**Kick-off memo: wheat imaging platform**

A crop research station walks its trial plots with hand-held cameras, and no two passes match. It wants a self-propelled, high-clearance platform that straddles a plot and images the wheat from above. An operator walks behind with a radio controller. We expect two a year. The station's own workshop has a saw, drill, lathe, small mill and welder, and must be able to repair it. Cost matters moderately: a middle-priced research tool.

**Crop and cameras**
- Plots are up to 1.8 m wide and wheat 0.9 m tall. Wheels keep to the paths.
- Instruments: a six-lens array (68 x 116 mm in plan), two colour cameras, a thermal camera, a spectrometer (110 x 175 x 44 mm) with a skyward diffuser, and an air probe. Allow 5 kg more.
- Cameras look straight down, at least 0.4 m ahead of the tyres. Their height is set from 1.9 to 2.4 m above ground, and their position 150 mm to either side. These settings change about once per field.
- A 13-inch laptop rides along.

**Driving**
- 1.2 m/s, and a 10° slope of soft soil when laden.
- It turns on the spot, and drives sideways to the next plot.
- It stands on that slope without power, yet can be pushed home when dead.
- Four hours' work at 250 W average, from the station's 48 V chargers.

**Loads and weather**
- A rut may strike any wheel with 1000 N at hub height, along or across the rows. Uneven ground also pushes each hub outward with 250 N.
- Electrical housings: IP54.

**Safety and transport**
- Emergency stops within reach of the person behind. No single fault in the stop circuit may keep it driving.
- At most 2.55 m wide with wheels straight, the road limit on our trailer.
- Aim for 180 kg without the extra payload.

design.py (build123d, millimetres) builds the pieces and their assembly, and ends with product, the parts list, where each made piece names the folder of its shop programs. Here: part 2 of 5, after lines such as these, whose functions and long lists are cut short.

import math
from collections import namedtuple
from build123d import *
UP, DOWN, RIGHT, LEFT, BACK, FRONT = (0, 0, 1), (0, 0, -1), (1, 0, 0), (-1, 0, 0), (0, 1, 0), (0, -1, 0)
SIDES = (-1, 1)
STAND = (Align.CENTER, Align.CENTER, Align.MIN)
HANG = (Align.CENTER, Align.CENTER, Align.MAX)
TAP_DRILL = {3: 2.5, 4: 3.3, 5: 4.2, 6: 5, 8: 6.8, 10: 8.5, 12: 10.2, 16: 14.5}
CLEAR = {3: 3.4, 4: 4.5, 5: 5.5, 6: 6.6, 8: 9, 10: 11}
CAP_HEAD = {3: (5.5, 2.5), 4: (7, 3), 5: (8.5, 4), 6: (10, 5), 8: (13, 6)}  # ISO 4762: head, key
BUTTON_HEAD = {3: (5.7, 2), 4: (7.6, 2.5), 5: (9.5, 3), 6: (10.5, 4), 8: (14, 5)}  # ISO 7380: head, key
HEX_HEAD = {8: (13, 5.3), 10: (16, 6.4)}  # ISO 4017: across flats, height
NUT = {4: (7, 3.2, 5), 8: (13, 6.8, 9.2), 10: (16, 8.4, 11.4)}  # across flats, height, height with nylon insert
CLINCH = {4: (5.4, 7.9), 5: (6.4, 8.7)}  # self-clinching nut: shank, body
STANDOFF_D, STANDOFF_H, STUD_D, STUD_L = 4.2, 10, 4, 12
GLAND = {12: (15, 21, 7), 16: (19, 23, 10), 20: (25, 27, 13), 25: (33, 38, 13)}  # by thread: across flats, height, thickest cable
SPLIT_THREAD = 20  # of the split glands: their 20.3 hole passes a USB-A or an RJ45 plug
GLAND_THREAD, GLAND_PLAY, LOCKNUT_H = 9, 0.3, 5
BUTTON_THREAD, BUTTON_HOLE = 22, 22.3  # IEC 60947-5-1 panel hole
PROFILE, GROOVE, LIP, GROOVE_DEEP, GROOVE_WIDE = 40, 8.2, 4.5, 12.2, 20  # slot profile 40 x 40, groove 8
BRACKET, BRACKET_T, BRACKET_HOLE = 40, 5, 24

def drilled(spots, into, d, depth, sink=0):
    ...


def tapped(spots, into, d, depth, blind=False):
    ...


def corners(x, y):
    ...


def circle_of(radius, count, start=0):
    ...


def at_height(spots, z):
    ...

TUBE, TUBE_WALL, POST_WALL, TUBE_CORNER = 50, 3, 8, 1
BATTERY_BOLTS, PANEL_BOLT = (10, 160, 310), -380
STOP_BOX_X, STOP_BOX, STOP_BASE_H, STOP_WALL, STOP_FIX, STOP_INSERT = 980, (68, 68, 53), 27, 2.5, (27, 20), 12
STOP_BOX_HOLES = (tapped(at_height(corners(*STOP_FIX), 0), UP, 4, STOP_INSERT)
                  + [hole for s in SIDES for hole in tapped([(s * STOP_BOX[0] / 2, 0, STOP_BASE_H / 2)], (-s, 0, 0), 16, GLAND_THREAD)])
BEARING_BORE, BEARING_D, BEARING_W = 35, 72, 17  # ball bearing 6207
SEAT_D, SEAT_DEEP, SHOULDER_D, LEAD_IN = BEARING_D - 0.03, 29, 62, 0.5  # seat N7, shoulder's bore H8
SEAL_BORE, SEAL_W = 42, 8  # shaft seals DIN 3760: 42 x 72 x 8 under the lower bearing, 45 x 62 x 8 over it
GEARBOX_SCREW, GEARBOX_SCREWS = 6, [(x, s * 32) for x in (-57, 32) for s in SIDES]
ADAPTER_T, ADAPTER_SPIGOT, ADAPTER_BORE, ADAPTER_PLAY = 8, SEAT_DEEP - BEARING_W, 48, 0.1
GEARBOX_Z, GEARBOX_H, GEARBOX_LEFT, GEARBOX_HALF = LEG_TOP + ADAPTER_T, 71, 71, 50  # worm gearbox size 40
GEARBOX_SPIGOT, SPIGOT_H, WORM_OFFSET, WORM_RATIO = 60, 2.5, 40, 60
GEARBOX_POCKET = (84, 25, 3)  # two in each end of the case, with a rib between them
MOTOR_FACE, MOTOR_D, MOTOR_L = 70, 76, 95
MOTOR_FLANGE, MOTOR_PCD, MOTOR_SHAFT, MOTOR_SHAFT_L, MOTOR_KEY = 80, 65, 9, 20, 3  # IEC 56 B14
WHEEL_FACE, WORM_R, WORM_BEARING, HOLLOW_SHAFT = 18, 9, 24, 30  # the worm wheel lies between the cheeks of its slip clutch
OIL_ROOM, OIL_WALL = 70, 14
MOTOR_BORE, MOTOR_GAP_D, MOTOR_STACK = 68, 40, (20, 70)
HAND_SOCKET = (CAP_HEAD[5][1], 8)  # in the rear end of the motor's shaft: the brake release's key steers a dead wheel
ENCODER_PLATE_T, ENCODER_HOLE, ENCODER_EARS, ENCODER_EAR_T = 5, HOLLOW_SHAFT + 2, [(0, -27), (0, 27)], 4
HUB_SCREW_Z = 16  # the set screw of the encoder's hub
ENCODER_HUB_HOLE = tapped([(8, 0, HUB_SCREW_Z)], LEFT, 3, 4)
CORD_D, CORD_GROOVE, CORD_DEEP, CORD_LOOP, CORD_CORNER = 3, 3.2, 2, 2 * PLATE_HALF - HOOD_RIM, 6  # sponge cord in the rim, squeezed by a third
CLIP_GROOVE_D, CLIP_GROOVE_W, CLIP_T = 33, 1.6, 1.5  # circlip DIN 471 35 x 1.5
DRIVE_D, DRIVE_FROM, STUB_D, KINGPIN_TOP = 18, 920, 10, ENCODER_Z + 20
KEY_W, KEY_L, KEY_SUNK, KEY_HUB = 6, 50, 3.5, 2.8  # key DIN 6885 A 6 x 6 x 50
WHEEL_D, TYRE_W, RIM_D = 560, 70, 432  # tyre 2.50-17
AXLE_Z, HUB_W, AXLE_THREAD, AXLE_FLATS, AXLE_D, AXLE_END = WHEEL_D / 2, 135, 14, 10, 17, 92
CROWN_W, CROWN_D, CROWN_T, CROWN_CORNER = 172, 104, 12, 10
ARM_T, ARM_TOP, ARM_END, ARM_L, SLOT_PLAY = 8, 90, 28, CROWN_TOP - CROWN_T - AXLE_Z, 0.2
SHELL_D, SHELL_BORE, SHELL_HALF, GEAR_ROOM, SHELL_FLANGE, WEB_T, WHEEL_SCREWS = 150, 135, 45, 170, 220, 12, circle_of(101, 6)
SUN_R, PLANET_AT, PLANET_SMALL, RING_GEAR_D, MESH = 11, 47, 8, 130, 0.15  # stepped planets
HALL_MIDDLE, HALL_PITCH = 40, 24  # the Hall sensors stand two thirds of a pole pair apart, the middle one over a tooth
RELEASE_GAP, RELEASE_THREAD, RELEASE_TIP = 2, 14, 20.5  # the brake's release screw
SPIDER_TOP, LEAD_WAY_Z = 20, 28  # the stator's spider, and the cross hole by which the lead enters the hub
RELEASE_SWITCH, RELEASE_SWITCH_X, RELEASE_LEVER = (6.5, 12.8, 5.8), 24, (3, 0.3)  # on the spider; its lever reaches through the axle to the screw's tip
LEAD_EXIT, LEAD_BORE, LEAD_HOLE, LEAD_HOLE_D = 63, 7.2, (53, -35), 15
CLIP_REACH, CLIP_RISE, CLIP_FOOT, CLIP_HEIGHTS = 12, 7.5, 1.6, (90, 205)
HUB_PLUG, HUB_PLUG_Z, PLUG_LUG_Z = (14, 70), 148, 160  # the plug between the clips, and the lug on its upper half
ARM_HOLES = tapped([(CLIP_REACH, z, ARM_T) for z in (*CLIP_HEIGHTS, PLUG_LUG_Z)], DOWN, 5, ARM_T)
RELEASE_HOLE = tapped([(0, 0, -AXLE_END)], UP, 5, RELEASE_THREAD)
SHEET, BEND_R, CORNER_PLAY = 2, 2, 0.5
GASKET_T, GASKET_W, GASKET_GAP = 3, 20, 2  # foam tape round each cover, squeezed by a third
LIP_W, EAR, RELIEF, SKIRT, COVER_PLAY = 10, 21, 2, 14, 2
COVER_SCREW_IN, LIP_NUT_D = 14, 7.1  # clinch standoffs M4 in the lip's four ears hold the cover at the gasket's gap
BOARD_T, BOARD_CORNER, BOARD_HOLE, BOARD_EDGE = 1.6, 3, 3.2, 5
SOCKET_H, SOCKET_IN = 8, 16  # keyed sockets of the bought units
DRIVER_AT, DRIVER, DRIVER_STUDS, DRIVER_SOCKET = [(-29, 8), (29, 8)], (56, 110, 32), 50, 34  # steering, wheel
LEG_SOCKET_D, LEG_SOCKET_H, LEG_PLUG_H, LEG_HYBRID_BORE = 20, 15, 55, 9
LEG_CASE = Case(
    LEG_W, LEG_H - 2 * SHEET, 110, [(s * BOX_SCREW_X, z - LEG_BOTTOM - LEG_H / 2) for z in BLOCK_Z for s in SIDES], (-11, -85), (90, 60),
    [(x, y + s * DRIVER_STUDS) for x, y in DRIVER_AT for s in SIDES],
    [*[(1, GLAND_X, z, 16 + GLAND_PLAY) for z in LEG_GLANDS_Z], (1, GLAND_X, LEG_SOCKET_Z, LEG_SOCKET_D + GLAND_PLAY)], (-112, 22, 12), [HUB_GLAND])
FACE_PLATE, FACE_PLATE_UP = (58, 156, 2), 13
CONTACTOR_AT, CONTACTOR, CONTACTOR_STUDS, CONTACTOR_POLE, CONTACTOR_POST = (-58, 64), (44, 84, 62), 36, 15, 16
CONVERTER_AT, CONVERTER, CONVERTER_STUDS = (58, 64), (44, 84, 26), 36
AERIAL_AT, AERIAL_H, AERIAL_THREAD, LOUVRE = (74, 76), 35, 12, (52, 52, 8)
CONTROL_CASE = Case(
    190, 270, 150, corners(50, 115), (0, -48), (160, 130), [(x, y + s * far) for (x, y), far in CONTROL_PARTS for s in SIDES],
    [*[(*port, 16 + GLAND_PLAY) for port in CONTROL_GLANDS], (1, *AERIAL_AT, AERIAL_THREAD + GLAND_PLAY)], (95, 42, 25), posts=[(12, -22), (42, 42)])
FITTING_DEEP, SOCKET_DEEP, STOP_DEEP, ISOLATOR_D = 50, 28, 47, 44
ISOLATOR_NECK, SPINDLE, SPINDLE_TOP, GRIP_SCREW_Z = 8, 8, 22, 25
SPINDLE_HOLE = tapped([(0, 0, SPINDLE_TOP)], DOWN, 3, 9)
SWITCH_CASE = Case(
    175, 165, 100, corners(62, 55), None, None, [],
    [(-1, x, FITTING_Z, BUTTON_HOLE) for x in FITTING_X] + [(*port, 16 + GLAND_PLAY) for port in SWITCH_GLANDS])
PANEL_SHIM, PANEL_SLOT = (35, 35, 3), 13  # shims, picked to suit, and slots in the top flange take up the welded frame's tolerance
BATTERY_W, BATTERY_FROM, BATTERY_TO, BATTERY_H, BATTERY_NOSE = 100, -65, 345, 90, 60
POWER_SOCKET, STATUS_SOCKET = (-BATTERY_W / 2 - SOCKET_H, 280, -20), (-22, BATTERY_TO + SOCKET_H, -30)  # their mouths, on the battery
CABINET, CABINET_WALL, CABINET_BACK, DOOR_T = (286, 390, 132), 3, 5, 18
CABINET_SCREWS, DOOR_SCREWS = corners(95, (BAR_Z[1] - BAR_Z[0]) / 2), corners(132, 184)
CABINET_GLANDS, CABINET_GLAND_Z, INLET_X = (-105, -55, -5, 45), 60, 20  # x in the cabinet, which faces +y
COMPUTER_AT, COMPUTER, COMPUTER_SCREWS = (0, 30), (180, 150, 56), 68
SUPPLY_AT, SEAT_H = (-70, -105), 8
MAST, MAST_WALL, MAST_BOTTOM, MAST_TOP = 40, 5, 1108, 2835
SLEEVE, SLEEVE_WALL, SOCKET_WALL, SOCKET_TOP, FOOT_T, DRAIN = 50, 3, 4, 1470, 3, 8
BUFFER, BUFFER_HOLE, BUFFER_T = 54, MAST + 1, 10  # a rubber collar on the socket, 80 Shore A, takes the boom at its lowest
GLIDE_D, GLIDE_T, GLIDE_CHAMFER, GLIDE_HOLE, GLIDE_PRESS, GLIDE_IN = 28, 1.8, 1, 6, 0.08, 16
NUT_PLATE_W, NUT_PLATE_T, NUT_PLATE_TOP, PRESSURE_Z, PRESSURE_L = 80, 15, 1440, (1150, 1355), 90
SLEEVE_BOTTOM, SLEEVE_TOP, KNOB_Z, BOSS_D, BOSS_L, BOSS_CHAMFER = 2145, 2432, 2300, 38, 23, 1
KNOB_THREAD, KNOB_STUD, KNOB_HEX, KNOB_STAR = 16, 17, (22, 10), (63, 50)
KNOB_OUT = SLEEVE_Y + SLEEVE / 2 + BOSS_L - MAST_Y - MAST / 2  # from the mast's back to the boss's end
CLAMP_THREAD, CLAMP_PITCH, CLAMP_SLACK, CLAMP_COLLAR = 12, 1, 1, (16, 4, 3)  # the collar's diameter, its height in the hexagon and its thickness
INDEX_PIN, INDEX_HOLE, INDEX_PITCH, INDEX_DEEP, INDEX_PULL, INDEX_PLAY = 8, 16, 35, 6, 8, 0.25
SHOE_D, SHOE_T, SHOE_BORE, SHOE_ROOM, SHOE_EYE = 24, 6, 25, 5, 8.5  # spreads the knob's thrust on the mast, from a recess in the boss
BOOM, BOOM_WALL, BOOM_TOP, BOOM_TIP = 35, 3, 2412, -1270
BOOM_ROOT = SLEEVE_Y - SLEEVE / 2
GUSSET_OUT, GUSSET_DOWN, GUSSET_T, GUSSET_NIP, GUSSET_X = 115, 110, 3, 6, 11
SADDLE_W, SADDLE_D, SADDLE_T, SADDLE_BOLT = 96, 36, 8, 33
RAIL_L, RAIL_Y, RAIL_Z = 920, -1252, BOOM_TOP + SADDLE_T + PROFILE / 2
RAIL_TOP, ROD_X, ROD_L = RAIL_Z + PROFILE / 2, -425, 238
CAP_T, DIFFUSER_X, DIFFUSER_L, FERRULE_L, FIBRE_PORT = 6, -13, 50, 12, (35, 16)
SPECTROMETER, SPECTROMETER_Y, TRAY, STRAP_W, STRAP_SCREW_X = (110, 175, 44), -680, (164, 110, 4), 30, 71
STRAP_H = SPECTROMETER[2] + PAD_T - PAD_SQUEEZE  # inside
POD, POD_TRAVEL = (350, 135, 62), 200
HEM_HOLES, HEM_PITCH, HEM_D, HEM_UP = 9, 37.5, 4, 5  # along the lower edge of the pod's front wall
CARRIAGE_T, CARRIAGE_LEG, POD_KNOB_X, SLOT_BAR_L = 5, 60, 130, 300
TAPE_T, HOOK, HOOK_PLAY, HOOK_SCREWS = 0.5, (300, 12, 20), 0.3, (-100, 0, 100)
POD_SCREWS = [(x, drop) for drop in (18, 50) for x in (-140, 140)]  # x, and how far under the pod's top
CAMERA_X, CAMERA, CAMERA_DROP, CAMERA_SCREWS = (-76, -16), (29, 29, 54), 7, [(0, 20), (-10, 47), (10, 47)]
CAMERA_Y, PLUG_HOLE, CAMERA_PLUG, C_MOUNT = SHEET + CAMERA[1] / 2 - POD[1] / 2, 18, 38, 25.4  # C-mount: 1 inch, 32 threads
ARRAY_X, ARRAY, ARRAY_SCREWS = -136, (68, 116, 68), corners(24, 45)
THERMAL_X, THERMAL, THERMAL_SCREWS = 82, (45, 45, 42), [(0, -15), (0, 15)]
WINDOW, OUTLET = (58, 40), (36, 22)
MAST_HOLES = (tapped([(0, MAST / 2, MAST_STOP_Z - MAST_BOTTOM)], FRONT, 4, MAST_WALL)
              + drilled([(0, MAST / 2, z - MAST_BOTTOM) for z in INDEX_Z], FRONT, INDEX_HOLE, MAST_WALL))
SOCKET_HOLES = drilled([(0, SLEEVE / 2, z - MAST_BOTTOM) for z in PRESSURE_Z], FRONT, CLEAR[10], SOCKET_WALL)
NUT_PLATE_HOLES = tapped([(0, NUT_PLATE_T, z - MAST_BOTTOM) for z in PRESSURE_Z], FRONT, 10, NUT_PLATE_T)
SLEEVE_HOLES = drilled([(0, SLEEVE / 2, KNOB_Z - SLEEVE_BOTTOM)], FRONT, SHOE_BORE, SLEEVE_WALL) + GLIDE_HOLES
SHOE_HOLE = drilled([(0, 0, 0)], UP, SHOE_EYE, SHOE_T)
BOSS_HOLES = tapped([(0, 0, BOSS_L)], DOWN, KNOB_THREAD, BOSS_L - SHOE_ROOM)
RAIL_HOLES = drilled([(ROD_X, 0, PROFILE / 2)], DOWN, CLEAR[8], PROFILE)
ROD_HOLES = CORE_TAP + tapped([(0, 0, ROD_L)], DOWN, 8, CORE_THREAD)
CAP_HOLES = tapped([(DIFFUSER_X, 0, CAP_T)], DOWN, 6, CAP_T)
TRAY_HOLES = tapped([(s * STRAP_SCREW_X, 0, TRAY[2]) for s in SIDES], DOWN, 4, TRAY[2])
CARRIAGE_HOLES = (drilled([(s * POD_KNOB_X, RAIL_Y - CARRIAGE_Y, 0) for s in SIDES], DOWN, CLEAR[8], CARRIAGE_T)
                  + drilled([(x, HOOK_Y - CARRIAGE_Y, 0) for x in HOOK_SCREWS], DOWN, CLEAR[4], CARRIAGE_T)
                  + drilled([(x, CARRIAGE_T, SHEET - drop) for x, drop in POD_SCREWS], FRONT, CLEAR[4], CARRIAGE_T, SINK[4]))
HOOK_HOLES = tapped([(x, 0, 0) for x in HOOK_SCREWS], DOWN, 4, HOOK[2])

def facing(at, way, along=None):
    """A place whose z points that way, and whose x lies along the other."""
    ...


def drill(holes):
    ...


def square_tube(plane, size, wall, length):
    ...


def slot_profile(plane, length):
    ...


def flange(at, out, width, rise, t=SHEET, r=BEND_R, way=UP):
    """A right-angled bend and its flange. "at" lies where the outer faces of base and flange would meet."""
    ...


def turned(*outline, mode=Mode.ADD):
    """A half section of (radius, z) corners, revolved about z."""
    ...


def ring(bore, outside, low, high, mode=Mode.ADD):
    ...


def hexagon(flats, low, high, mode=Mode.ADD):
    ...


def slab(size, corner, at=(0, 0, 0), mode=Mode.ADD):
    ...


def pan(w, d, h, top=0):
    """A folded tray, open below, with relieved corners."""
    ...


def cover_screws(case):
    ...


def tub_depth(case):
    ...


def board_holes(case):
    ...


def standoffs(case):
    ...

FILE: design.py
def make_fork_arm():
    """The axle lies at the origin; its flats bear on the slot's sides."""
    with BuildSketch() as slot:
        Circle((AXLE_THREAD + SLOT_PLAY) / 2)
        Rectangle(AXLE_THREAD, 2 * ARM_END, align=(Align.CENTER, Align.MAX))
        Rectangle(AXLE_FLATS + SLOT_PLAY, 4 * ARM_END, mode=Mode.INTERSECT)
    with BuildPart() as arm:
        with BuildSketch() as flat:
            Polygon((-ARM_END, -ARM_END), (ARM_END, -ARM_END), (ARM_END, 0), (ARM_TOP / 2, ARM_L), (-ARM_TOP / 2, ARM_L), (-ARM_END, 0), align=None)
            fillet(flat.vertices().group_by(Axis.Y)[0], 16)
            add(slot.sketch, mode=Mode.SUBTRACT)
            chamfer([v for v in flat.vertices().group_by(Axis.Y)[0] if abs(v.X) < AXLE_FLATS], 2)
        extrude(amount=ARM_T)
        drill(ARM_HOLES)
    return arm.part


# ================================================================ made pieces: cases and boards
def case_body(case):
    """Back and both end walls. Each wall turns in as a lip, with an ear at each end for a screw of the cover."""
    wide, deep, bend = case.w - 2 * SHEET, tub_depth(case), BEND_R + SHEET
    with BuildPart() as body:
        Box(wide, case.h - 2 * bend, SHEET, align=STAND)
        for s in SIDES:
            flange((0, s * case.h / 2, 0), (0, s, 0), wide, deep - bend)
            flange((0, s * case.h / 2, deep), UP, wide, EAR, way=(0, -s, 0))
        slab((case.w - 2 * EAR, case.h - 2 * LIP_W, SHEET), 2, (0, 0, deep - SHEET), Mode.SUBTRACT)
        drill(drilled(at_height(cover_screws(case), deep), DOWN, LIP_NUT_D, SHEET))
        for spots, d in ((case.mounts, CLEAR[5]), (case.studs, STUD_D), (standoffs(case), STANDOFF_D), (case.back, 16 + GLAND_PLAY)):
            drill(drilled(at_height(spots, 0), UP, d, SHEET))
        for end, x, z, d in case.ports:
            drill(drilled([(x, end * case.h / 2, z)], (0, -end, 0), d, SHEET))
    return body.part


def case_side(case):
    """Welded to the body all round; x runs along the case, y from its back to the lip, z inward."""
    deep, bend, lip = tub_depth(case), BEND_R + SHEET, case.h - 2 * (EAR + RELIEF)
    with BuildPart() as side:
        slab((case.h, deep, SHEET), bend, (0, deep / 2, 0))
        with Locations((0, deep)):  # room for the bend, and its reliefs
            Box(lip + 2 * RELIEF, 2 * (bend + RELIEF), SHEET, align=STAND, mode=Mode.SUBTRACT)
        with Locations((0, deep - bend)):
            Box(lip, RELIEF, SHEET, align=(Align.CENTER, Align.MAX, Align.MIN))
        flange((0, deep, 0), BACK, lip, LIP_W)
        if case.vent:
            drill(drilled([(*case.vent[:2], 0)], UP, case.vent[2] + GLAND_PLAY, SHEET))
    return side.part


def case_cover(case):
    over = 2 * (COVER_PLAY + SHEET)
    with BuildPart() as cover:
        pan(case.w + over, case.h + over, SKIRT, case.d)
        drill(drilled(at_height(cover_screws(case), case.d), DOWN, CLEAR[4], SHEET))
    return cover.part


def make_leg_case():
    return case_body(LEG_CASE)


def make_leg_side():
    return case_side(LEG_CASE)


def make_leg_cover():
    return case_cover(LEG_CASE)


def make_control_case():
    return case_body(CONTROL_CASE)


def make_control_side():
    return case_side(CONTROL_CASE)


def make_control_cover():
    return case_cover(CONTROL_CASE)


def make_switch_case():
    return case_body(SWITCH_CASE)


def make_switch_side():
    return case_side(SWITCH_CASE)


def make_switch_cover():
    return case_cover(SWITCH_CASE)


def make_face_plate():
    with BuildPart() as plate:
        slab(FACE_PLATE, 2)
    return plate.part


def bare_board(case):
    with BuildPart() as board:
        slab((*case.board, BOARD_T), BOARD_CORNER)
        drill(drilled(at_height(board_holes(case), 0), UP, BOARD_HOLE, BOARD_T))
    return board.part


def make_leg_board():
    return bare_board(LEG_CASE)


def make_power_board():
    return bare_board(CONTROL_CASE)


# ================================================================ made pieces: mast, boom and pod
def make_mast_socket():
    with BuildPart() as socket:
        square_tube(Plane.XY, SLEEVE, SOCKET_WALL, SOCKET_TOP - MAST_BOTTOM)
        drill(SOCKET_HOLES)
    return socket.part


def make_socket_foot():
    with BuildPart() as foot:
        slab((SLEEVE, SLEEVE, FOOT_T), TUBE_CORNER)
        drill(drilled([(0, 0, 0)], UP, DRAIN, FOOT_T))
    return foot.part


def make_nut_plate():
    """Ties the front truss's rails together behind the socket, and holds the mast's pressure screws."""
    with BuildPart() as plate:
        Box(NUT_PLATE_W, NUT_PLATE_T, NUT_PLATE_TOP - MAST_BOTTOM, align=(Align.CENTER, Align.MIN, Align.MIN))
        drill(NUT_PLATE_HOLES)
    return plate.part


def make_mast():
    with BuildPart() as mast:
        square_tube(Plane.XY, MAST, MAST_WALL, MAST_TOP - MAST_BOTTOM)
        drill(MAST_HOLES)
    return mast.part


def make_mast_buffer():
    with BuildPart() as buffer:
        slab((BUFFER, BUFFER, BUFFER_T), 3)
        slab((BUFFER_HOLE, BUFFER_HOLE, BUFFER_T), TUBE_CORNER, mode=Mode.SUBTRACT)
    return buffer.part


def make_sleeve():
    with BuildPart() as sleeve:
        square_tube(Plane.XY, SLEEVE, SLEEVE_WALL, SLEEVE_TOP - SLEEVE_BOTTOM)
        drill(SLEEVE_HOLES)
    return sleeve.part


def make_slide_pad():
    """Lies against the sleeve's wall at z = 0; its spigot is pressed into that wall."""
    face, spigot = GLIDE_D / 2, (GLIDE_HOLE + GLIDE_PRESS) / 2
    with BuildPart() as pad:
        turned((0, -GLIDE_T), (face - GLIDE_CHAMFER, -GLIDE_T), (face, GLIDE_CHAMFER - GLIDE_T), (face, 0), (spigot, 0), (spigot, SLEEVE_WALL), (0, SLEEVE_WALL))
    return pad.part


def make_knob_boss():
    with BuildPart() as boss:
        Cylinder(BOSS_D / 2, BOSS_L, align=STAND)
        chamfer(boss.edges().sort_by(Axis.Z)[-1], BOSS_CHAMFER)
        drill(drilled([(0, 0, 0)], UP, SHOE_BORE, SHOE_ROOM) + BOSS_HOLES)
    return boss.part


def make_lift_shoe():
    with BuildPart() as shoe:
        Cylinder(SHOE_D / 2, SHOE_T, align=STAND)
        chamfer(shoe.edges().sort_by(Axis.Z)[0], LEAD_IN)
        drill(SHOE_HOLE)
    return shoe.part


def make_boom():
    with BuildPart() as boom:
        square_tube(Plane.XZ, BOOM, BOOM_WALL, BOOM_ROOT - BOOM_TIP)
    return boom.part


def make_gusset():
    with BuildPart() as gusset:
        with BuildSketch():
            Polygon((GUSSET_NIP, 0), (GUSSET_OUT, 0), (GUSSET_OUT, GUSSET_NIP), (GUSSET_NIP, GUSSET_DOWN), (0, GUSSET_DOWN), (0, GUSSET_NIP), align=None)
        extrude(amount=GUSSET_T)
    return gusset.part


def make_saddle():
    with BuildPart() as saddle:
        slab((SADDLE_W, SADDLE_D, SADDLE_T), 5)
        drill(drilled([(s * SADDLE_BOLT, 0, 0) for s in SIDES], UP, CLEAR[8], SADDLE_T))
    return saddle.part


def make_tray():
    with BuildPart() as tray:
        with BuildSketch() as flat:
            Rectangle(*TRAY[:2])
            chamfer(flat.vertices(), (TRAY[1] - STRAP_W) / 2)
        extrude(amount=TRAY[2])
        drill(TRAY_HOLES)
    return tray.part


def make_strap():
    """A hat that draws the spectrometer down onto its tray."""
    inner, bend = SPECTROMETER[0] / 2 + 1, BEND_R + SHEET
    top = STRAP_H + SHEET
    with BuildPart() as strap:
        with Locations((0, 0, top)):
            Box(2 * (inner - BEND_R), STRAP_W, SHEET, align=HANG)
        for s in SIDES:
            flange((s * (inner + SHEET), 0, top), (s, 0, 0), STRAP_W, top - bend, way=DOWN)
            flange((s * inner, 0, 0), DOWN, STRAP_W, TRAY[0] / 2 - inner, way=(s, 0, 0))
        drill(drilled([(s * STRAP_SCREW_X, 0, 0) for s in SIDES], UP, CLEAR[4], SHEET))
    return strap.part


def make_cross_rail():
    with BuildPart() as rail:
        slot_profile(Plane.YZ.offset(-RAIL_L / 2), RAIL_L)
        drill(RAIL_HOLES)
    return rail.part


def make_sensor_rod():
    with BuildPart() as rod:
        slot_profile(Plane.XY, ROD_L)
        drill(ROD_HOLES)
    return rod.part


def make_rod_cap():
    with BuildPart() as cap:
        slab((PROFILE, PROFILE, CAP_T), 3)
        drill(drilled([(0, 0, 0)], UP, CLEAR[8], CAP_T) + CAP_HOLES)
    return cap.part


def make_carriage():
    """An angle that lies on the rail's top and front; the origin is the middle of its outer edge."""
    with BuildPart() as carriage:
        with BuildSketch(Plane.YZ):
            Rectangle(CARRIAGE_LEG, CARRIAGE_T, align=(Align.MIN, Align.MAX))
            Rectangle(CARRIAGE_T, CARRIAGE_LEG, align=(Align.MIN, Align.MAX))
        extrude(amount=POD[0] / 2, both=True)
        drill(CARRIAGE_HOLES)
    return carriage.part


def make_carriage_hook():
    with BuildPart() as hook:
        Box(*HOOK, align=HANG)
        drill(HOOK_HOLES)
    return hook.part


def make_pod_housing():
    """A tray, open below; the origin is the middle of its top."""
    w, d, h = POD
    with BuildPart() as pod:
        pan(w, d, h)
        drill(drilled([((k - (HEM_HOLES - 1) / 2) * HEM_PITCH, -d / 2, HEM_UP - h) for k in range(HEM_HOLES)], BACK, HEM_D, SHEET))
        drill(drilled([(x, d / 2, -drop) for x, drop in POD_SCREWS], FRONT, CLINCH[4][0], SHEET))
        drill(drilled([(cx + x, -d / 2, -drop) for cx in CAMERA_X for x, drop in CAMERA_SCREWS], BACK, CLEAR[3], SHEET))
        drill(drilled([(ARRAY_X + x, y, 0) for x, y in ARRAY_SCREWS] + [(THERMAL_X + x, y, 0) for x, y in THERMAL_SCREWS], DOWN, CLEAR[4], SHEET))
        drill(drilled([(x, CAMERA_Y + 2, 0) for x in CAMERA_X], DOWN, PLUG_HOLE, SHEET))
        with BuildSketch(Plane.XZ.offset(d / 2)):  # cooling window before the thermal camera
            with Locations((THERMAL_X, -h / 2 - 1)):
                RectangleRounded(*WINDOW, 3)
        extrude(amount=-SHEET, mode=Mode.SUBTRACT)
        with BuildSketch(Plane.YZ.offset(-w / 2)):  # opening for the array's plug
            with Locations((-10, -h / 2)):
                SlotOverall(*OUTLET)
        extrude(amount=SHEET, mode=Mode.SUBTRACT)
    return pod.part


# ================================================================ bought pieces: fasteners
def shank(d, length):
    tip = min(0.12 * d, 0.6)
    turned((0, 0), (0, -length), (d / 2 - tip, -length), (d / 2, tip - length), (d / 2, 0))


def make_cap_screw(d, length):
    head, key = CAP_HEAD[d]
    with BuildPart() as screw:
        shank(d, length)
        turned((0, 0), (head / 2, 0), (head / 2, 0.9 * d), (head / 2 - 0.1 * d, d), (0, d))
        hexagon(key, 0.45 * d, d, Mode.SUBTRACT)
    return screw.part


def make_button_screw(d, length):
    (head, key), high = BUTTON_HEAD[d], 0.55 * d
    with BuildPart() as screw:
        shank(d, length)
        turned((0, 0), (head / 2, 0), (head / 2, 0.15 * high), (0.45 * head, 0.4 * high), (0.62 * key, high), (0, high))
        hexagon(key, 0.4 * high, high, Mode.SUBTRACT)
    return screw.part


def make_sunk_screw(d, length):
    with BuildPart() as screw:
        shank(d, length)
        turned((0, 0), (0, -0.62 * d), (d / 2, -0.62 * d), (1.12 * d, 0))
        hexagon(BUTTON_HEAD[d][1], -0.44 * d, 0, Mode.SUBTRACT)
    return screw.part


def make_hex_bolt(d, length):
    with BuildPart() as bolt:
        shank(d, length)
        hexagon(HEX_HEAD[d][0], 0, HEX_HEAD[d][1])
    return bolt.part


def make_nut(d, insert=True):
    flats, high, tall = NUT[d]
    with BuildPart() as nut:
        hexagon(flats, 0, high)
        if insert:
            turned((0, high), (0.47 * flats, high), (0.4 * flats, tall), (0, tall))
        Cylinder(d / 2, tall, align=STAND, mode=Mode.SUBTRACT)
    return nut.part


def make_ring(bore, outside, high):
    with BuildPart() as piece:
        ring(bore, outside, 0, high)
    return piece.part


def make_dowel(d, length):
    with BuildPart() as pin:
        Cylinder(d / 2, length, align=STAND)
        chamfer(pin.edges().filter_by(GeomType.CIRCLE), d / 10)
    return pin.part


def make_panel_shim():
    """Its slot opens toward +x."""
    with BuildPart() as shim:
        slab(PANEL_SHIM, 2)
        with BuildSketch():
            with Locations((PANEL_SHIM[0] / 2, 0)):
                SlotCenterToCenter(PANEL_SHIM[0], CLEAR[8])
        extrude(amount=PANEL_SHIM[2], mode=Mode.SUBTRACT)
    return shim.part


def make_clinch_nut(d):
    with BuildPart() as nut:
        ring(d, CLINCH[d][0], -0.9, 0)
        ring(d, CLINCH[d][1], 0, 2)
    return nut.part


def make_stud():
    with BuildPart() as stud:
        turned((0, 0), (STUD_D / 2, 0), (STUD_D / 2, STUD_L - 0.5), (STUD_D / 2 - 0.5, STUD_L), (0, STUD_L))
    return stud.part


def make_axle_nut():
    with BuildPart() as nut:
        turned((0, 0), (15, 0), (15, 2), (10, 4), (0, 4))
        hexagon(21, 0, 14)
        Cylinder(AXLE_THREAD / 2, 14, align=STAND, mode=Mode.SUBTRACT)
    return nut.part


def slot_section(start, length):
    """Its shoulders lie on z = 0, under the groove's lips; the groove runs along x."""
    side = [(3.9, 1.2), (3.9, 0), (6.75, 0), (6.75, -4), (4.35, -6.4)]
    with BuildSketch(Plane.YZ.offset(start)) as section:
        Polygon(*[(-y, z) for y, z in side], *reversed(side), align=None)
    extrude(section.sketch, amount=length)


def make_slot_bar():
    with BuildPart() as bar:
        slot_section(-SLOT_BAR_L / 2, SLOT_BAR_L)
        with Locations(*[(s * POD_KNOB_X, 0) for s in SIDES]):
            Cylinder(4, 20, mode=Mode.SUBTRACT)
    return bar.part


def make_slot_nut():
    with BuildPart() as nut:
        slot_section(-8, 22)
        with Locations((11.5, 0, -5.9)):
            Sphere(1.75)  # the sprung ball
        Cylinder(4, 20, mode=Mode.SUBTRACT)
    return nut.part


def make_bracket():
    """Die-cast corner bracket: one leg lies on z = 0, the other stands against x = 0."""
    with BuildPart() as bracket:
        with BuildSketch(Plane.XZ):
            Polygon((0, 0), (BRACKET, 0), (BRACKET, BRACKET_T), (BRACKET_T, BRACKET), (0, BRACKET), align=None)
        extrude(amount=18, both=True)
        with Locations((BRACKET_T, 0, BRACKET_T)):
            Box(BRACKET, 28, BRACKET, align=(Align.MIN, Align.CENTER, Align.MIN), mode=Mode.SUBTRACT)
        drill(drilled([(BRACKET_HOLE, 0, 0)], UP, CLEAR[8], BRACKET_T) + drilled([(0, 0, BRACKET_HOLE)], RIGHT, CLEAR[8], BRACKET_T))
    return bracket.part


def star_grip(d, high, foot=0):
    with BuildSketch(Plane.XY.offset(high / 2)) as star:
        Circle(d / 2)
        with PolarLocations(0.56 * d, 7):
            Circle(0.15 * d, mode=Mode.SUBTRACT)
        fillet(star.vertices(), 0.06 * d)
    extrude(star.sketch, amount=high / 2)
    with Locations((0, 0, high - 0.9 * d)):
        Sphere(0.9 * d, mode=Mode.INTERSECT)
    ring(0, d / 3, foot, high / 2)


def make_star_knob(d, high, thread, stud):
    with BuildPart() as knob:
        star_grip(d, high)
        shank(thread, stud)
    return knob.part


def make_lift_knob_bush():
    """Its hexagon seats on the boss at z = 0; the lip that is rolled over its chamber stops the clamp screw's collar."""
    collar, at, thick = CLAMP_COLLAR
    with BuildPart() as bush:
        shank(KNOB_THREAD, KNOB_STUD)
        hexagon(KNOB_HEX[0], 0, KNOB_HEX[1])
        ring(0, CLAMP_THREAD, -KNOB_STUD, at, Mode.SUBTRACT)
        ring(0, CLAMP_THREAD + 0.1, at, KNOB_HEX[1], Mode.SUBTRACT)
        ring(0, collar + 0.4, at - 2 * CLAMP_SLACK, at + thick + CLAMP_SLACK, Mode.SUBTRACT)
    return bush.part


def make_lift_knob_body():
    """The clamp screw, which the star turns; the pin's spring in it is not drawn"""
    collar, at, thick = CLAMP_COLLAR
    with BuildPart() as body:
        ring(INDEX_PIN + 0.06, CLAMP_THREAD, SHOE_T - KNOB_OUT, KNOB_HEX[1] + CLAMP_SLACK)
        ring(CLAMP_THREAD, collar, at, at + thick)
    return body.part

def make_lift_knob():
    """The star with its index pin, which it draws back when it is pulled."""
    foot = KNOB_HEX[1] + CLAMP_SLACK + 0.3
    with BuildPart() as knob:
        star_grip(*KNOB_STAR, foot)
        shank(INDEX_PIN, KNOB_OUT + INDEX_DEEP)
        ring(0, INDEX_PIN, 0, foot)
    return knob.part


def gland_body(d, flats, high, cable):
    turned((0, -GLAND_THREAD), (d / 2, -GLAND_THREAD), (d / 2, 0.3 * high), (0.48 * flats, 0.3 * high), (0.48 * flats, 0.75 * high),
           (0.36 * flats, high), (0, high))
    hexagon(flats, 0, 0.22 * high)
    hexagon(flats, 0.3 * high, 0.64 * high)
    Cylinder(cable / 2, 3 * high, mode=Mode.SUBTRACT)


def make_gland(d):
    """Its seals close on the wall and on the cable; they are not drawn, and the bore stands open"""
    with BuildPart() as gland:
        gland_body(d, *GLAND[d])
    return gland.part


def make_split_gland():
    """Its halves and slit insert close round leads whose plugs have passed the wall's hole; they are drawn as one"""
    flats, high, _ = GLAND[SPLIT_THREAD]
    with BuildPart() as gland:
        gland_body(SPLIT_THREAD, *GLAND[SPLIT_THREAD])
        with Locations((0, 0, 0.3 * high)):  # the seam
            Box(0.4, 2 * flats, high, align=STAND, mode=Mode.SUBTRACT)
    return gland.part


def make_screw_cap(d, flats, high):
    """A blank plug, or a vent whose membrane lies under its cap."""
    with BuildPart() as cap:
        turned((0, -GLAND_THREAD), (d / 2, -GLAND_THREAD), (d / 2, 0), (0.48 * flats, 0), (0.48 * flats, high - 1.5), (0.4 * flats, high), (0, high))
        hexagon(flats, 0, high / 2)
    return cap.part


def make_louvre():
    """A louvred hood over a membrane, on a threaded neck."""
    with BuildPart() as vent:
        slab(LOUVRE, 3)
        with Locations((0, 0, LOUVRE[2])), GridLocations(7, 0, 6, 1):
            Box(3, LOUVRE[1] - 10, 4, align=HANG, mode=Mode.SUBTRACT)
        ring(CONTROL_CASE.vent[2] - 6, CONTROL_CASE.vent[2], -GLAND_THREAD, 0)
    return vent.part


def make_locknut(d):
    with BuildPart() as nut:
        hexagon(d + 6, 0, LOCKNUT_H)
        Cylinder(d / 2, LOCKNUT_H, align=STAND, mode=Mode.SUBTRACT)
    return nut.part


def make_cable_clamp():
    """The screw stands at the origin; the cable runs along y."""
    with BuildPart() as clip:
        with BuildSketch(Plane.XZ):
            with Locations((-CLIP_REACH, 0)):
                Rectangle(CLIP_REACH + 6, CLIP_FOOT, align=Align.MIN)
            with Locations((-CLIP_REACH, CLIP_RISE)):
                Circle(CLIP_RISE - 1)
                Circle(3.6, mode=Mode.SUBTRACT)
        extrude(amount=6, both=True)
        drill(drilled([(0, 0, 0)], UP, 5.3, CLIP_FOOT))
    return clip.part


def make_lead_bush():
    """It goes round the lead once the plug is through, by a slit along one side that is not drawn"""
    with BuildPart() as bush:
        ring(LEAD_BORE, LEAD_HOLE_D, -CROWN_T, 0)
        ring(LEAD_BORE, LEAD_HOLE_D + 4, 0, 2)
        turned((0, -2), (LEAD_BORE / 2, -2), (LEAD_BORE / 2 + 2, 2), (0, 2), mode=Mode.SUBTRACT)
    return bush.part


# ================================================================ bought pieces: steering inside
def make_bearing_outer():
    with BuildPart() as outer:
        ring(61, BEARING_D, 0, BEARING_W)
        chamfer(outer.edges().filter_by(GeomType.CIRCLE).sort_by(SortBy.RADIUS)[-2:], LEAD_IN)
        ring(46.1, 61, 0.5, BEARING_W - 0.5)  # balls, cage and seals
    return outer.part


def make_bearing_inner():
    with BuildPart() as inner:
        ring(BEARING_BORE, 46, 0, BEARING_W)
        chamfer(inner.edges().filter_by(GeomType.CIRCLE).sort_by(SortBy.RADIUS)[:2], 1)
    return inner.part


def make_shaft_seal(shaft, bore):
    lip, rim = shaft / 2, bore / 2
    with BuildPart() as seal:
        turned((lip + 2, 0), (rim, 0), (rim, SEAL_W), (rim - 2, SEAL_W), (rim - 2, 2), (lip + 4, 2), (lip + 3, 6.5), (lip, 6), (lip, 5))
    return seal.part


def make_circlip():
    inner = CLIP_GROOVE_D / 2
    with BuildPart() as clip:
        with BuildSketch():
            with Locations((0, 0.8)):
                Circle(inner + 3.1)
            with Locations((0, -inner)):
                Rectangle(15, 10)
            Circle(inner + 5.6, mode=Mode.INTERSECT)
            Circle(inner, mode=Mode.SUBTRACT)
            Rectangle(5, 2 * inner, align=(Align.CENTER, Align.MAX), mode=Mode.SUBTRACT)
            with Locations((-5, -19), (5, -19)):
                Circle(1.25, mode=Mode.SUBTRACT)
        extrude(amount=CLIP_T)
    return clip.part


def make_key():
    with BuildPart() as key:
        with BuildSketch():
            SlotOverall(KEY_L, KEY_W)
        extrude(amount=KEY_W)
    return key.part


WORM_AXIS = facing((-WORM_OFFSET, 0, GEARBOX_H / 2), FRONT, RIGHT)  # in the gearbox
MOTOR_OUTLET = Rot(0, 0, 75) * facing((MOTOR_D / 2 + 5, 0, MOTOR_L - 40), RIGHT)  # in the motor


def make_gearbox_case():
    with BuildPart() as case:
        slab((GEARBOX_LEFT + GEARBOX_HALF, 2 * GEARBOX_HALF, GEARBOX_H), 4, ((GEARBOX_HALF - GEARBOX_LEFT) / 2, 0, 0))
        for x, inward in ((-GEARBOX_LEFT, RIGHT), (GEARBOX_HALF, LEFT)):
            with BuildSketch(Plane((x, 0, GEARBOX_H / 2), x_dir=BACK, z_dir=inward)), GridLocations(0, GEARBOX_POCKET[1] + 5, 1, 2):
                RectangleRounded(*GEARBOX_POCKET[:2], 4)
            extrude(amount=GEARBOX_POCKET[2], mode=Mode.SUBTRACT)
        Cylinder((GEARBOX_SPIGOT - ADAPTER_PLAY) / 2, SPIGOT_H, align=HANG)
        with Locations(WORM_AXIS):
            Cylinder(21, MOTOR_FACE, align=STAND)
            with Locations((0, 0, MOTOR_FACE)):
                Cylinder(MOTOR_FLANGE / 2, 8, align=HANG)
                Cylinder(25, 3, align=HANG, mode=Mode.SUBTRACT)
                with Locations(*circle_of(MOTOR_PCD / 2, 4, 45)):
                    Cylinder(2.5, 8, align=HANG, mode=Mode.SUBTRACT)
            Cylinder(10.05, MOTOR_FACE, align=STAND, mode=Mode.SUBTRACT)
            Cylinder(WORM_BEARING / 2, OIL_ROOM, mode=Mode.SUBTRACT)
            Cylinder(6.05, 2 * GEARBOX_HALF - 8, mode=Mode.SUBTRACT)
        ring(0, OIL_ROOM, OIL_WALL, GEARBOX_H - OIL_WALL, Mode.SUBTRACT)
        ring(0, HOLLOW_SHAFT + 0.1, -SPIGOT_H, GEARBOX_H, Mode.SUBTRACT)
        drill(drilled(at_height(GEARBOX_SCREWS, 0), UP, CLEAR[GEARBOX_SCREW], GEARBOX_H))
    return case.part


def make_worm():
    tail, end, thread = GEARBOX_HALF - 5, OIL_ROOM / 2, 20
    with BuildPart() as worm:
        turned((0, -tail), (6, -tail), (6, -thread), (WORM_R, -thread), (WORM_R, thread), (6, thread), (6, end - 1), (10, end - 1), (10, MOTOR_FACE - 4), (0, MOTOR_FACE - 4))
        for low in (0.05 - end, end - 7):  # its two bearings
            ring(0, WORM_BEARING - 0.1, low, low + 6.95)
        with Locations((0, 0, MOTOR_FACE)):
            Cylinder(MOTOR_SHAFT / 2, MOTOR_SHAFT_L + 2, align=HANG, mode=Mode.SUBTRACT)
            with Locations((0, MOTOR_SHAFT / 2)):
                Box(MOTOR_KEY, 2.8, MOTOR_SHAFT_L + 2, align=HANG, mode=Mode.SUBTRACT)
    return worm.part


def make_worm_wheel():
    with BuildPart() as wheel:
        ring(HOLLOW_SHAFT, 2 * (WORM_OFFSET - WORM_R - MESH), (GEARBOX_H - WHEEL_FACE) / 2, (GEARBOX_H + WHEEL_FACE) / 2)
    return wheel.part


def make_slip_clutch():
    """The gearbox's hollow shaft. Disc springs clamp the worm wheel between two cheeks; it is drawn gripping"""
    low, high, hub, cheek = (GEARBOX_H - WHEEL_FACE) / 2, (GEARBOX_H + WHEEL_FACE) / 2, HOLLOW_SHAFT / 2, WORM_OFFSET - WORM_R - 4
    with BuildPart() as clutch:
        ring(DRIVE_D, HOLLOW_SHAFT, -SPIGOT_H, GEARBOX_H + SPIGOT_H)
        ring(HOLLOW_SHAFT, 2 * cheek, OIL_WALL + 0.1, low)
        ring(HOLLOW_SHAFT, 2 * cheek, high, high + 4)
        turned((hub, high + 5), (cheek - 1, high + 4), (cheek - 1, high + 6), (hub, high + 7))  # the springs
        hexagon(41, high + 7, GEARBOX_H - OIL_WALL - 0.1)  # their nut
        ring(0, DRIVE_D, 0, GEARBOX_H, Mode.SUBTRACT)
        with Locations((DRIVE_D / 2, 0, GEARBOX_H / 2)):
            Box(2 * KEY_HUB, KEY_W, 2 * GEARBOX_H, mode=Mode.SUBTRACT)
    return clutch.part


def make_motor_case():
    """The face lies on z = 0, and the shaft points to -z."""
    with BuildPart() as case:
        Cylinder(MOTOR_D / 2, MOTOR_L, align=STAND)
        chamfer(case.edges().sort_by(Axis.Z)[-1], 1.5)
        Cylinder(MOTOR_FLANGE / 2, 8, align=STAND)
        Cylinder(24.97, SPIGOT_H, align=HANG)
        for z in (10, MOTOR_L - 18):  # seams of the end shields
            ring(MOTOR_D - 1.2, MOTOR_D, z, z + 0.8, Mode.SUBTRACT)
        with Locations(MOTOR_OUTLET):
            Cylinder(7, 12, align=HANG)
        ring(0, MOTOR_BORE, MOTOR_STACK[0] - 12, MOTOR_STACK[1] + 12, Mode.SUBTRACT)
        ring(0, 12.1, -SPIGOT_H, MOTOR_L, Mode.SUBTRACT)
        screws = at_height(circle_of(MOTOR_PCD / 2, 4, 45), MOTOR_L)
        drill(drilled(screws, DOWN, CLEAR[5], MOTOR_L) + drilled(screws, DOWN, 9, 2))
    return case.part


def make_motor_stator():
    with BuildPart() as stator:
        ring(MOTOR_GAP_D + 1, MOTOR_BORE, *MOTOR_STACK)
        ring(MOTOR_GAP_D + 4, MOTOR_PCD - 8, MOTOR_STACK[0] - 10, MOTOR_STACK[1] + 10)  # end windings
        with Locations(*circle_of(MOTOR_PCD / 2, 4, 45)):  # the stack's notches for the screws
            Cylinder(CLEAR[5] / 2, MOTOR_L, align=STAND, mode=Mode.SUBTRACT)
    return stator.part


def make_motor_rotor():
    with BuildPart() as rotor:
        turned((0, -MOTOR_SHAFT_L), (MOTOR_SHAFT / 2, -MOTOR_SHAFT_L), (MOTOR_SHAFT / 2, 0), (6, 0), (6, MOTOR_L), (0, MOTOR_L))
        ring(0, MOTOR_GAP_D, *MOTOR_STACK)
        hexagon(HAND_SOCKET[0], MOTOR_L - HAND_SOCKET[1], MOTOR_L, Mode.SUBTRACT)
        with Locations((0, MOTOR_SHAFT / 2, -12)):
            Box(MOTOR_KEY, 2.4, 14)  # key
    return rotor.part


def make_encoder():
    with BuildPart() as encoder:
        Cylinder(22, 22, align=STAND)
        with BuildSketch():
            SlotOverall(62, 10, rotation=90)
        extrude(amount=ENCODER_EAR_T)
        ring(0, 16.1, 0, 22, Mode.SUBTRACT)
        ring(0, 34, 6, 12, Mode.SUBTRACT)
        drill(drilled(at_height(ENCODER_EARS, 0), UP, CLEAR[3], ENCODER_EAR_T) + drilled([(22, 0, HUB_SCREW_Z)], LEFT, CLEAR[3], 22))
    return encoder.part


def make_encoder_disc():
    with BuildPart() as disc:
        ring(STUB_D + 0.04, 16, 1, 20)
        ring(16, 32, 8.5, 9.5)
        drill(ENCODER_HUB_HOLE)
    return disc.part


def make_set_screw(d, length):
    with BuildPart() as screw:
        shank(d, length)
        hexagon(d / 2, -0.4 * d, 0, Mode.SUBTRACT)
    return screw.part


# ================================================================ bought pieces: hub motor and wheel, along z
def make_hub_axle():
    """With the planets' carrier and the stator's spider. The lead leaves it inside the fork, and is potted there."""
    with BuildPart() as axle:
        Cylinder(AXLE_THREAD / 2, 2 * AXLE_END)
        Box(2 * AXLE_THREAD, AXLE_FLATS, 2 * AXLE_END, mode=Mode.INTERSECT)
        Cylinder(AXLE_D / 2, HUB_W)
        ring(AXLE_D, 2 * PLANET_AT + 14, -43, -39)
        with Locations(*at_height(circle_of(PLANET_AT, 3), -39)):
            Cylinder(4, 24, align=STAND)
        turned((AXLE_D / 2, 16), (36, 16), (36, -2), (39, -2), (39, SPIDER_TOP), (AXLE_D / 2, SPIDER_TOP))
        with Locations((0, 0, SPIDER_TOP)):  # window for the release switch's lever
            Box(AXLE_D, RELEASE_LEVER[0] + 1, RELEASE_GAP + 1, align=(Align.MIN, Align.CENTER, Align.MIN), mode=Mode.SUBTRACT)
        ring(0, LEAD_BORE, LEAD_WAY_Z - 4, LEAD_EXIT + 2, Mode.SUBTRACT)  # the lead's way
        drill(drilled([(0, 0, LEAD_WAY_Z)], RIGHT, LEAD_BORE - 1, AXLE_D) + drilled([(0, 0, LEAD_EXIT)], LEFT, LEAD_BORE + 0.2, AXLE_D))
        drill(RELEASE_HOLE + drilled([(0, 0, -AXLE_END)], UP, TAP_DRILL[5], AXLE_END + SPIDER_TOP + RELEASE_GAP + 1))
    return axle.part


def make_brake_release_screw():
    """Turned home with a 4 mm key, its rod lifts the brake's armature, and the wheel rolls without power. The lever between them is not drawn"""
    head, key = CAP_HEAD[5]
    with BuildPart() as screw:
        shank(5, RELEASE_THREAD)
        ring(0, 4, -AXLE_END - RELEASE_GAP - RELEASE_TIP, 0)
        ring(0, head, 0, 5)
        hexagon(key, 2, 5, Mode.SUBTRACT)
    return screw.part


def make_release_switch():
    """Closed while the brake is armed. The release screw opens it within its first turn, before the armature lifts."""
    wide, thick = RELEASE_LEVER
    with BuildPart() as switch:
        slab(RELEASE_SWITCH, 0.5, (RELEASE_SWITCH_X, 0, SPIDER_TOP))
        with Locations((0, 0, RELEASE_TIP)):
            Box(RELEASE_SWITCH_X, wide, thick, align=(Align.MIN, Align.CENTER, Align.MIN))
    return switch.part


def make_hub_planet():
    with BuildPart() as planet:
        ring(8, 2 * (PLANET_SMALL - MESH), -38.5, -26)
        ring(8, 2 * (PLANET_AT - SUN_R - MESH), -26, -15)
    return planet.part


def make_hub_ring_gear():
    with BuildPart() as gear:
        ring(2 * (PLANET_AT + PLANET_SMALL + MESH), RING_GEAR_D, -38, -27)
    return gear.part


def make_hub_stator():
    with BuildPart() as stator:
        with BuildSketch(Plane.XY.offset(-2)):
            Circle(58.5)
            Circle(56, mode=Mode.SUBTRACT)
            with PolarLocations(57, 18, 10):
                Rectangle(6, 2.5, mode=Mode.SUBTRACT)
            with PolarLocations(49.5, 18):
                Rectangle(15, 6)
            Circle(43)
            Circle(39, mode=Mode.SUBTRACT)
        extrude(amount=22)
    return stator.part


def make_hub_winding():
    with BuildPart() as winding:
        with PolarLocations(49.5, 18):
            with Locations((0, 0, 9)):
                Box(11, 13, 30)
                Box(11, 6, 22, mode=Mode.SUBTRACT)
        ring(96, 102, 24, 26)  # the coils' connections
    return winding.part


def make_hub_hall_board():
    with BuildPart() as board:
        with BuildSketch(Plane.XY.offset(26)):
            Circle(58)
            Circle(36, mode=Mode.SUBTRACT)
            Rectangle(60, 60, align=Align.MIN, mode=Mode.INTERSECT)
        extrude(amount=BOARD_T)
        with PolarLocations(57, 3, HALL_MIDDLE - HALL_PITCH, 3 * HALL_PITCH):
            with Locations((0, 0, 26)):
                Box(1.5, 4, 5, align=HANG)  # Hall sensors
    return board.part


def make_hub_brake():
    with BuildPart() as brake:
        ring(30, 68, -7.7, 16)
    return brake.part


def make_hub_rotor():
    """A bell with its magnets, and the sun gear."""
    bore, sun = AXLE_D / 2 + 0.05, SUN_R - MESH
    with BuildPart() as rotor:
        turned((bore, -26), (sun, -26), (sun, -14), (20, -14), (20, -12), (66, -12), (66, 24), (62, 24), (62, -8), (14, -8), (14, 15.9), (bore, 15.9))
        with PolarLocations(60.8, 20):
            with Locations((0, 0, 9)):
                Box(3, 16, 22)
    return rotor.part


def make_hub_shell():
    outer, inner, room, rim = SHELL_D / 2, SHELL_BORE / 2, GEAR_ROOM / 2, SHELL_FLANGE / 2
    with BuildPart() as shell:
        turned((17.5, -58), (24, -58), (30, -51), (room - 1, -49), (room + 5, -43), (room + 5, -16), (rim, -16), (rim, -WEB_T / 2), (outer, -WEB_T / 2),
               (outer, SHELL_HALF), (inner, SHELL_HALF), (inner, -13), (room, -13), (room, -SHELL_HALF), (17.5, -SHELL_HALF))
        ring(GEAR_ROOM + 9, GEAR_ROOM + 10, -40, -39.5, Mode.SUBTRACT)  # seam of the gears' cover
        ring(RING_GEAR_D, RING_GEAR_D + 8, -SHELL_HALF, -27)  # seat of the ring gear
        drill(tapped(at_height(WHEEL_SCREWS, -WEB_T / 2), DOWN, 6, 10))
    return shell.part


def make_hub_cover():
    outer = SHELL_D / 2
    with BuildPart() as cover:
        turned((17.5, SHELL_HALF), (outer, SHELL_HALF), (outer, 48), (30, 51), (24, 58), (17.5, 58))
        with Locations(*at_height(circle_of(outer - 4, 6, 30), 47)):
            Cylinder(3.5, 4, align=STAND)  # its screws
    return cover.part


def make_rim():
    """Cast wheel, 17 x 1.60, with six spokes."""
    seat = RIM_D / 2
    side = [(seat - 10, 8), (seat - 4, 24), (seat + 12, 24), (seat + 12, 20), (seat, 20), (seat, 10), (seat - 5, 6)]
    with BuildPart() as rim:
        turned(*side, *[(r, -z) for r, z in reversed(side)])
        with BuildSketch():
            with PolarLocations(152, 6):
                Rectangle(112, 20)
            Circle(SHELL_FLANGE / 2 + 5)
            Circle(SHELL_D / 2 + 0.1, mode=Mode.SUBTRACT)
        extrude(amount=WEB_T / 2, both=True)
        drill(drilled(at_height(WHEEL_SCREWS, WEB_T / 2), DOWN, CLEAR[6], WEB_T))
    return rim.part


def make_tyre():
    seat, top, half = RIM_D / 2, WHEEL_D / 2, TYRE_W / 2
    with BuildPart() as tyre:
        with BuildSketch(Plane.XZ):
            for wall, mode in ((0, Mode.ADD), (7, Mode.SUBTRACT)):
                with Locations((top - 28, 0)):
                    Ellipse(28 - wall, half - wall, mode=mode)
            with Locations((seat, 0)):
                Rectangle(16, 40, align=(Align.MIN, Align.CENTER))  # beads
                Rectangle(24, 26, align=(Align.MIN, Align.CENTER), mode=Mode.SUBTRACT)
        revolve(axis=Axis.Z)
        for s in SIDES:  # tread
            with PolarLocations(top - 10, 18, 5 * s):
                with Locations((0, 0, s * 22)):
                    Box(12, 14, 26, rotation=(0, -s * 35, 0), align=(Align.MIN, Align.CENTER, Align.CENTER), mode=Mode.SUBTRACT)
    return tyre.part


# ================================================================ bought pieces: electrics
def flanged_unit(size, far):
    """A cased unit whose base plate has a hole at each end."""
    slab((size[0], size[1], 3), 3)
    slab((size[0], 2 * far - 16, size[2]), 3)
    drill(drilled([(0, s * far, 0) for s in SIDES], UP, CLEAR[4], 3))


def make_gasket(case):
    """A frame of tape in the cover, at its free thickness: the case's lip sinks into it."""
    under = case.d - SHEET - GASKET_T
    with BuildPart() as gasket:
        slab((case.w, case.h, GASKET_T), 2, (0, 0, under))
        slab((case.w - 2 * GASKET_W, case.h - 2 * GASKET_W, GASKET_T), 1, (0, 0, under), Mode.SUBTRACT)
        drill(drilled(at_height(cover_screws(case), under), UP, LIP_NUT_D + 1, GASKET_T))
    return gasket.part


def make_sealant():
    """Fills one bend relief, flush with the lip."""
    with BuildPart() as dab:
        Box(LIP_W, RELIEF, BEND_R + SHEET + RELIEF, align=HANG)
    return dab.part


def make_leg_socket():
    """Its contacts and those of its plug are drawn as one lead that runs through"""
    with BuildPart() as socket:
        ring(LEG_HYBRID_BORE, LEG_SOCKET_D, -GLAND_THREAD, LEG_SOCKET_H)
        ring(LEG_SOCKET_D, 26, 0, 3)
    return socket.part


def make_leg_plug():
    bore, seat = LEG_HYBRID_BORE / 2, LEG_SOCKET_D / 2
    with BuildPart() as plug:
        turned((seat, 5), (12.5, 5), (12.5, 20), (10, 22), (10, 42), (6, LEG_PLUG_H), (bore, LEG_PLUG_H), (bore, LEG_SOCKET_H), (seat, LEG_SOCKET_H))
    return plug.part


def make_hub_plug():
    """Plug and socket; the two leads that they join are drawn as one that runs through"""
    r, end, bore, lug = HUB_PLUG[0] / 2, HUB_PLUG[1] / 2, LEAD_BORE / 2, PLUG_LUG_Z - HUB_PLUG_Z
    with BuildPart() as plug:
        turned((bore, -end), (5, -end), (r, 12 - end), (r, end - 12), (5, end), (bore, end))
        ring(2 * r - 2, 2 * r, -0.5, 0.5, Mode.SUBTRACT)
        with Locations((CLIP_RISE, 0, lug)):
            Box(CLIP_FOOT, CLIP_REACH + 6, 12, align=(Align.MAX, Align.MIN, Align.CENTER))
        drill(drilled([(CLIP_RISE, CLIP_REACH, lug)], LEFT, 5.3, CLIP_FOOT))
    return plug.part


def make_aerial():
    with BuildPart() as aerial:
        turned((0, -GLAND_THREAD), (AERIAL_THREAD / 2, -GLAND_THREAD), (AERIAL_THREAD / 2, 0), (9, 0), (9, 5), (5.5, 9), (4.5, AERIAL_H - 2), (3, AERIAL_H), (0, AERIAL_H))
    return aerial.part


def make_hood_cord():
    """At its free thickness: the encoder plate presses it into the groove."""
    with BuildSketch(Plane.XY.offset(CORD_DEEP - CORD_D / 2)) as loop:
        RectangleRounded(CORD_LOOP, CORD_LOOP, CORD_CORNER)
    way = loop.sketch.wire()
    with BuildPart() as cord:
        with BuildSketch(Plane(way @ 0, z_dir=way % 0)):
            Circle(CORD_D / 2)
        sweep(path=way)
    return cord.part


def make_driver():
    with BuildPart() as driver:
        flanged_unit(DRIVER, DRIVER_STUDS)
        with Locations((0, 0, DRIVER[2])), GridLocations(9, 0, 5, 1):  # between its fins
            Box(5, 50, 6, align=HANG, mode=Mode.SUBTRACT)
        with Locations(*[(0, s * DRIVER_SOCKET, DRIVER[2]) for s in SIDES]):  # keyed sockets
            Box(44, 9, SOCKET_H, align=STAND)
    return driver.part


def make_contactor():
    with BuildPart() as contactor:
        flanged_unit(CONTACTOR, CONTACTOR_STUDS)
        with Locations(*[(0, s * CONTACTOR_POLE, CONTACTOR[2]) for s in SIDES]):  # main terminals
            Cylinder(6.5, 6, align=STAND)
            Cylinder(3, CONTACTOR_POST, align=STAND)
    return contactor.part


def make_module(size, far):
    with BuildPart() as module:
        flanged_unit(size, far)
        with Locations(*[(0, s * (far - SOCKET_IN), size[2]) for s in SIDES]):  # keyed sockets
            Box(size[0] - 14, 9, SOCKET_H, align=STAND)
    return module.part


def fitting_body(deep, collar=36, high=7):
    turned((0, -deep), (10, -deep), (10, -12), (BUTTON_THREAD / 2, -12), (BUTTON_THREAD / 2, 0), (collar / 2, 0), (collar / 2, high), (0, high))


def make_isolator():
    """Comes from inside the box; its neck takes a nut outside."""
    with BuildPart() as isolator:
        ring(0, ISOLATOR_D, -FITTING_DEEP, -SHEET)
        ring(0, BUTTON_THREAD, -SHEET, ISOLATOR_NECK)
        Box(SPINDLE, SPINDLE, SPINDLE_TOP, align=STAND)
        drill(SPINDLE_HOLE)
    return isolator.part


def make_isolator_grip():
    with BuildPart() as grip:
        turned((0, 6), (18, 6), (14, 18), (0, 18))
        slab((28, 12, 10), 4, (0, 0, 18))
        ring(0, BUTTON_THREAD + 1, 6, ISOLATOR_NECK + 1, Mode.SUBTRACT)
        Box(SPINDLE, SPINDLE, SPINDLE_TOP, align=STAND, mode=Mode.SUBTRACT)
        drill(drilled([(0, 0, SPINDLE_TOP)], UP, CLEAR[3], 6) + drilled([(0, 0, GRIP_SCREW_Z)], UP, 6.5, 3))
    return grip.part


def make_fuse_holder():
    with BuildPart() as holder:
        fitting_body(FITTING_DEEP)
        turned((0, 7), (16, 7), (15, 22), (11, 27), (0, 27))
    return holder.part


def make_charge_socket():
    with BuildPart() as socket:
        fitting_body(SOCKET_DEEP)
        turned((0, 7), (16, 7), (15, 20), (6, 28), (0, 28))
    return socket.part


def make_stop_box():
    """With brass inserts in its back, and a tapped cable entry at each end."""
    w, d, _ = STOP_BOX
    with BuildPart() as base:
        slab((w, d, STOP_BASE_H), 5)
        slab((w - 2 * STOP_WALL, d - 2 * STOP_WALL, STOP_BASE_H), 3, (0, 0, STOP_WALL), Mode.SUBTRACT)
        with Locations(*corners(*STOP_FIX)):
            Cylinder(5, STOP_INSERT + 2, align=STAND)
        with Locations(*[(s * (w - GLAND_THREAD) / 2, 0) for s in SIDES]):
            Box(GLAND_THREAD, 22, STOP_BASE_H - 2, align=STAND)
        drill(STOP_BOX_HOLES)
    return base.part


def make_stop_lid():
    w, d, h = STOP_BOX
    with BuildPart() as lid:
        slab((w, d, h - STOP_BASE_H), 5, (0, 0, STOP_BASE_H))
        fillet(lid.edges().group_by(Axis.Z)[-1], 2)
        slab((w - 2 * STOP_WALL, d - 2 * STOP_WALL, h - STOP_BASE_H - STOP_WALL), 3, (0, 0, STOP_BASE_H), Mode.SUBTRACT)
        drill(drilled([(0, 0, h)], DOWN, BUTTON_THREAD, STOP_WALL) + drilled(at_height(corners(w / 2 - 6.5, d / 2 - 6.5), h), DOWN, 6, 1.5))  # button, lid screws
    return lid.part


def make_stop_body():
    with BuildPart() as body:
        fitting_body(STOP_DEEP, 29.5, 11)
    return body.part


def make_stop_head():
    with BuildPart() as head:
        ring(0, 40, 20, 39)
        fillet(head.edges().sort_by(Axis.Z)[-1], 9)
        ring(0, 18, 11, 20)
    return head.part


def make_battery():
    """Its flat top lies on z = 0, under the rail; the case tapers toward the front."""
    stations = [(BATTERY_FROM, 0.8, BATTERY_NOSE), (-30, 1, 0.92 * BATTERY_H), (80, 1, BATTERY_H), (300, 1, BATTERY_H), (BATTERY_TO, 0.85, 0.8 * BATTERY_H)]
    with BuildPart() as battery:
        for y, share, high in stations:
            with BuildSketch(Plane.XZ.offset(-y)) as section:
                Rectangle(share * BATTERY_W, high, align=(Align.CENTER, Align.MAX))
                fillet(section.vertices().group_by(Axis.Y)[0], 26)
                fillet(section.vertices().group_by(Axis.Y)[-1], 6)
        loft(ruled=True)
        for at, way, d in ((POWER_SOCKET, LEFT, 24), (STATUS_SOCKET, BACK, 12)):  # keyed sockets
            with Locations(facing(at, way)):
                Cylinder(d / 2, 2 * SOCKET_H, align=HANG)
        drill(tapped([(0, y, 0) for y in BATTERY_BOLTS], DOWN, 8, 15))
    return battery.part


def make_cabinet():
    """Polyester cabinet; its ribbed back lies on z = 0."""
    w, h, d = CABINET
    with BuildPart() as cabinet:
        slab(CABINET, 8)
        slab((w - 2 * CABINET_WALL, h - 2 * CABINET_WALL, d), 5, (0, 0, CABINET_BACK), Mode.SUBTRACT)
        with Locations(*at_height(DOOR_SCREWS, d)):
            Box(17, 17, 25, align=HANG)
        with BuildSketch():  # ribs on the back
            for width, height in ((200, 280), (134, 190)):
                Rectangle(width, height)
                Rectangle(width - 8, height - 8, mode=Mode.SUBTRACT)
            Rectangle(4, 280)
            with GridLocations(0, 70, 1, 2):
                Rectangle(134, 4)
            with GridLocations(234, 30, 2, 9):  # short ribs along both margins
                Rectangle(36, 3)
        extrude(amount=-6)
        seats = cabinet_seats()
        with Locations(*at_height(seats, CABINET_BACK)):
            Cylinder(7, SEAT_H, align=STAND)
        drill(tapped(at_height(seats, CABINET_BACK + SEAT_H), DOWN, 4, 9) + tapped(at_height(DOOR_SCREWS, d), DOWN, 5, 12))
        drill(drilled(at_height(CABINET_SCREWS, 0), UP, CLEAR[8], CABINET_BACK))
        drill(drilled([(x, h / 2, CABINET_GLAND_Z) for x in CABINET_GLANDS], FRONT, SPLIT_THREAD + GLAND_PLAY, CABINET_WALL))
        drill(drilled([(INLET_X, -h / 2, CABINET_GLAND_Z)], BACK, 25 + GLAND_PLAY, CABINET_WALL))
    return cabinet.part


def cabinet_seats():
    return [(x, y + s * far) for (x, y), far in ((COMPUTER_AT, COMPUTER_SCREWS), (SUPPLY_AT, CONVERTER_STUDS)) for s in SIDES]
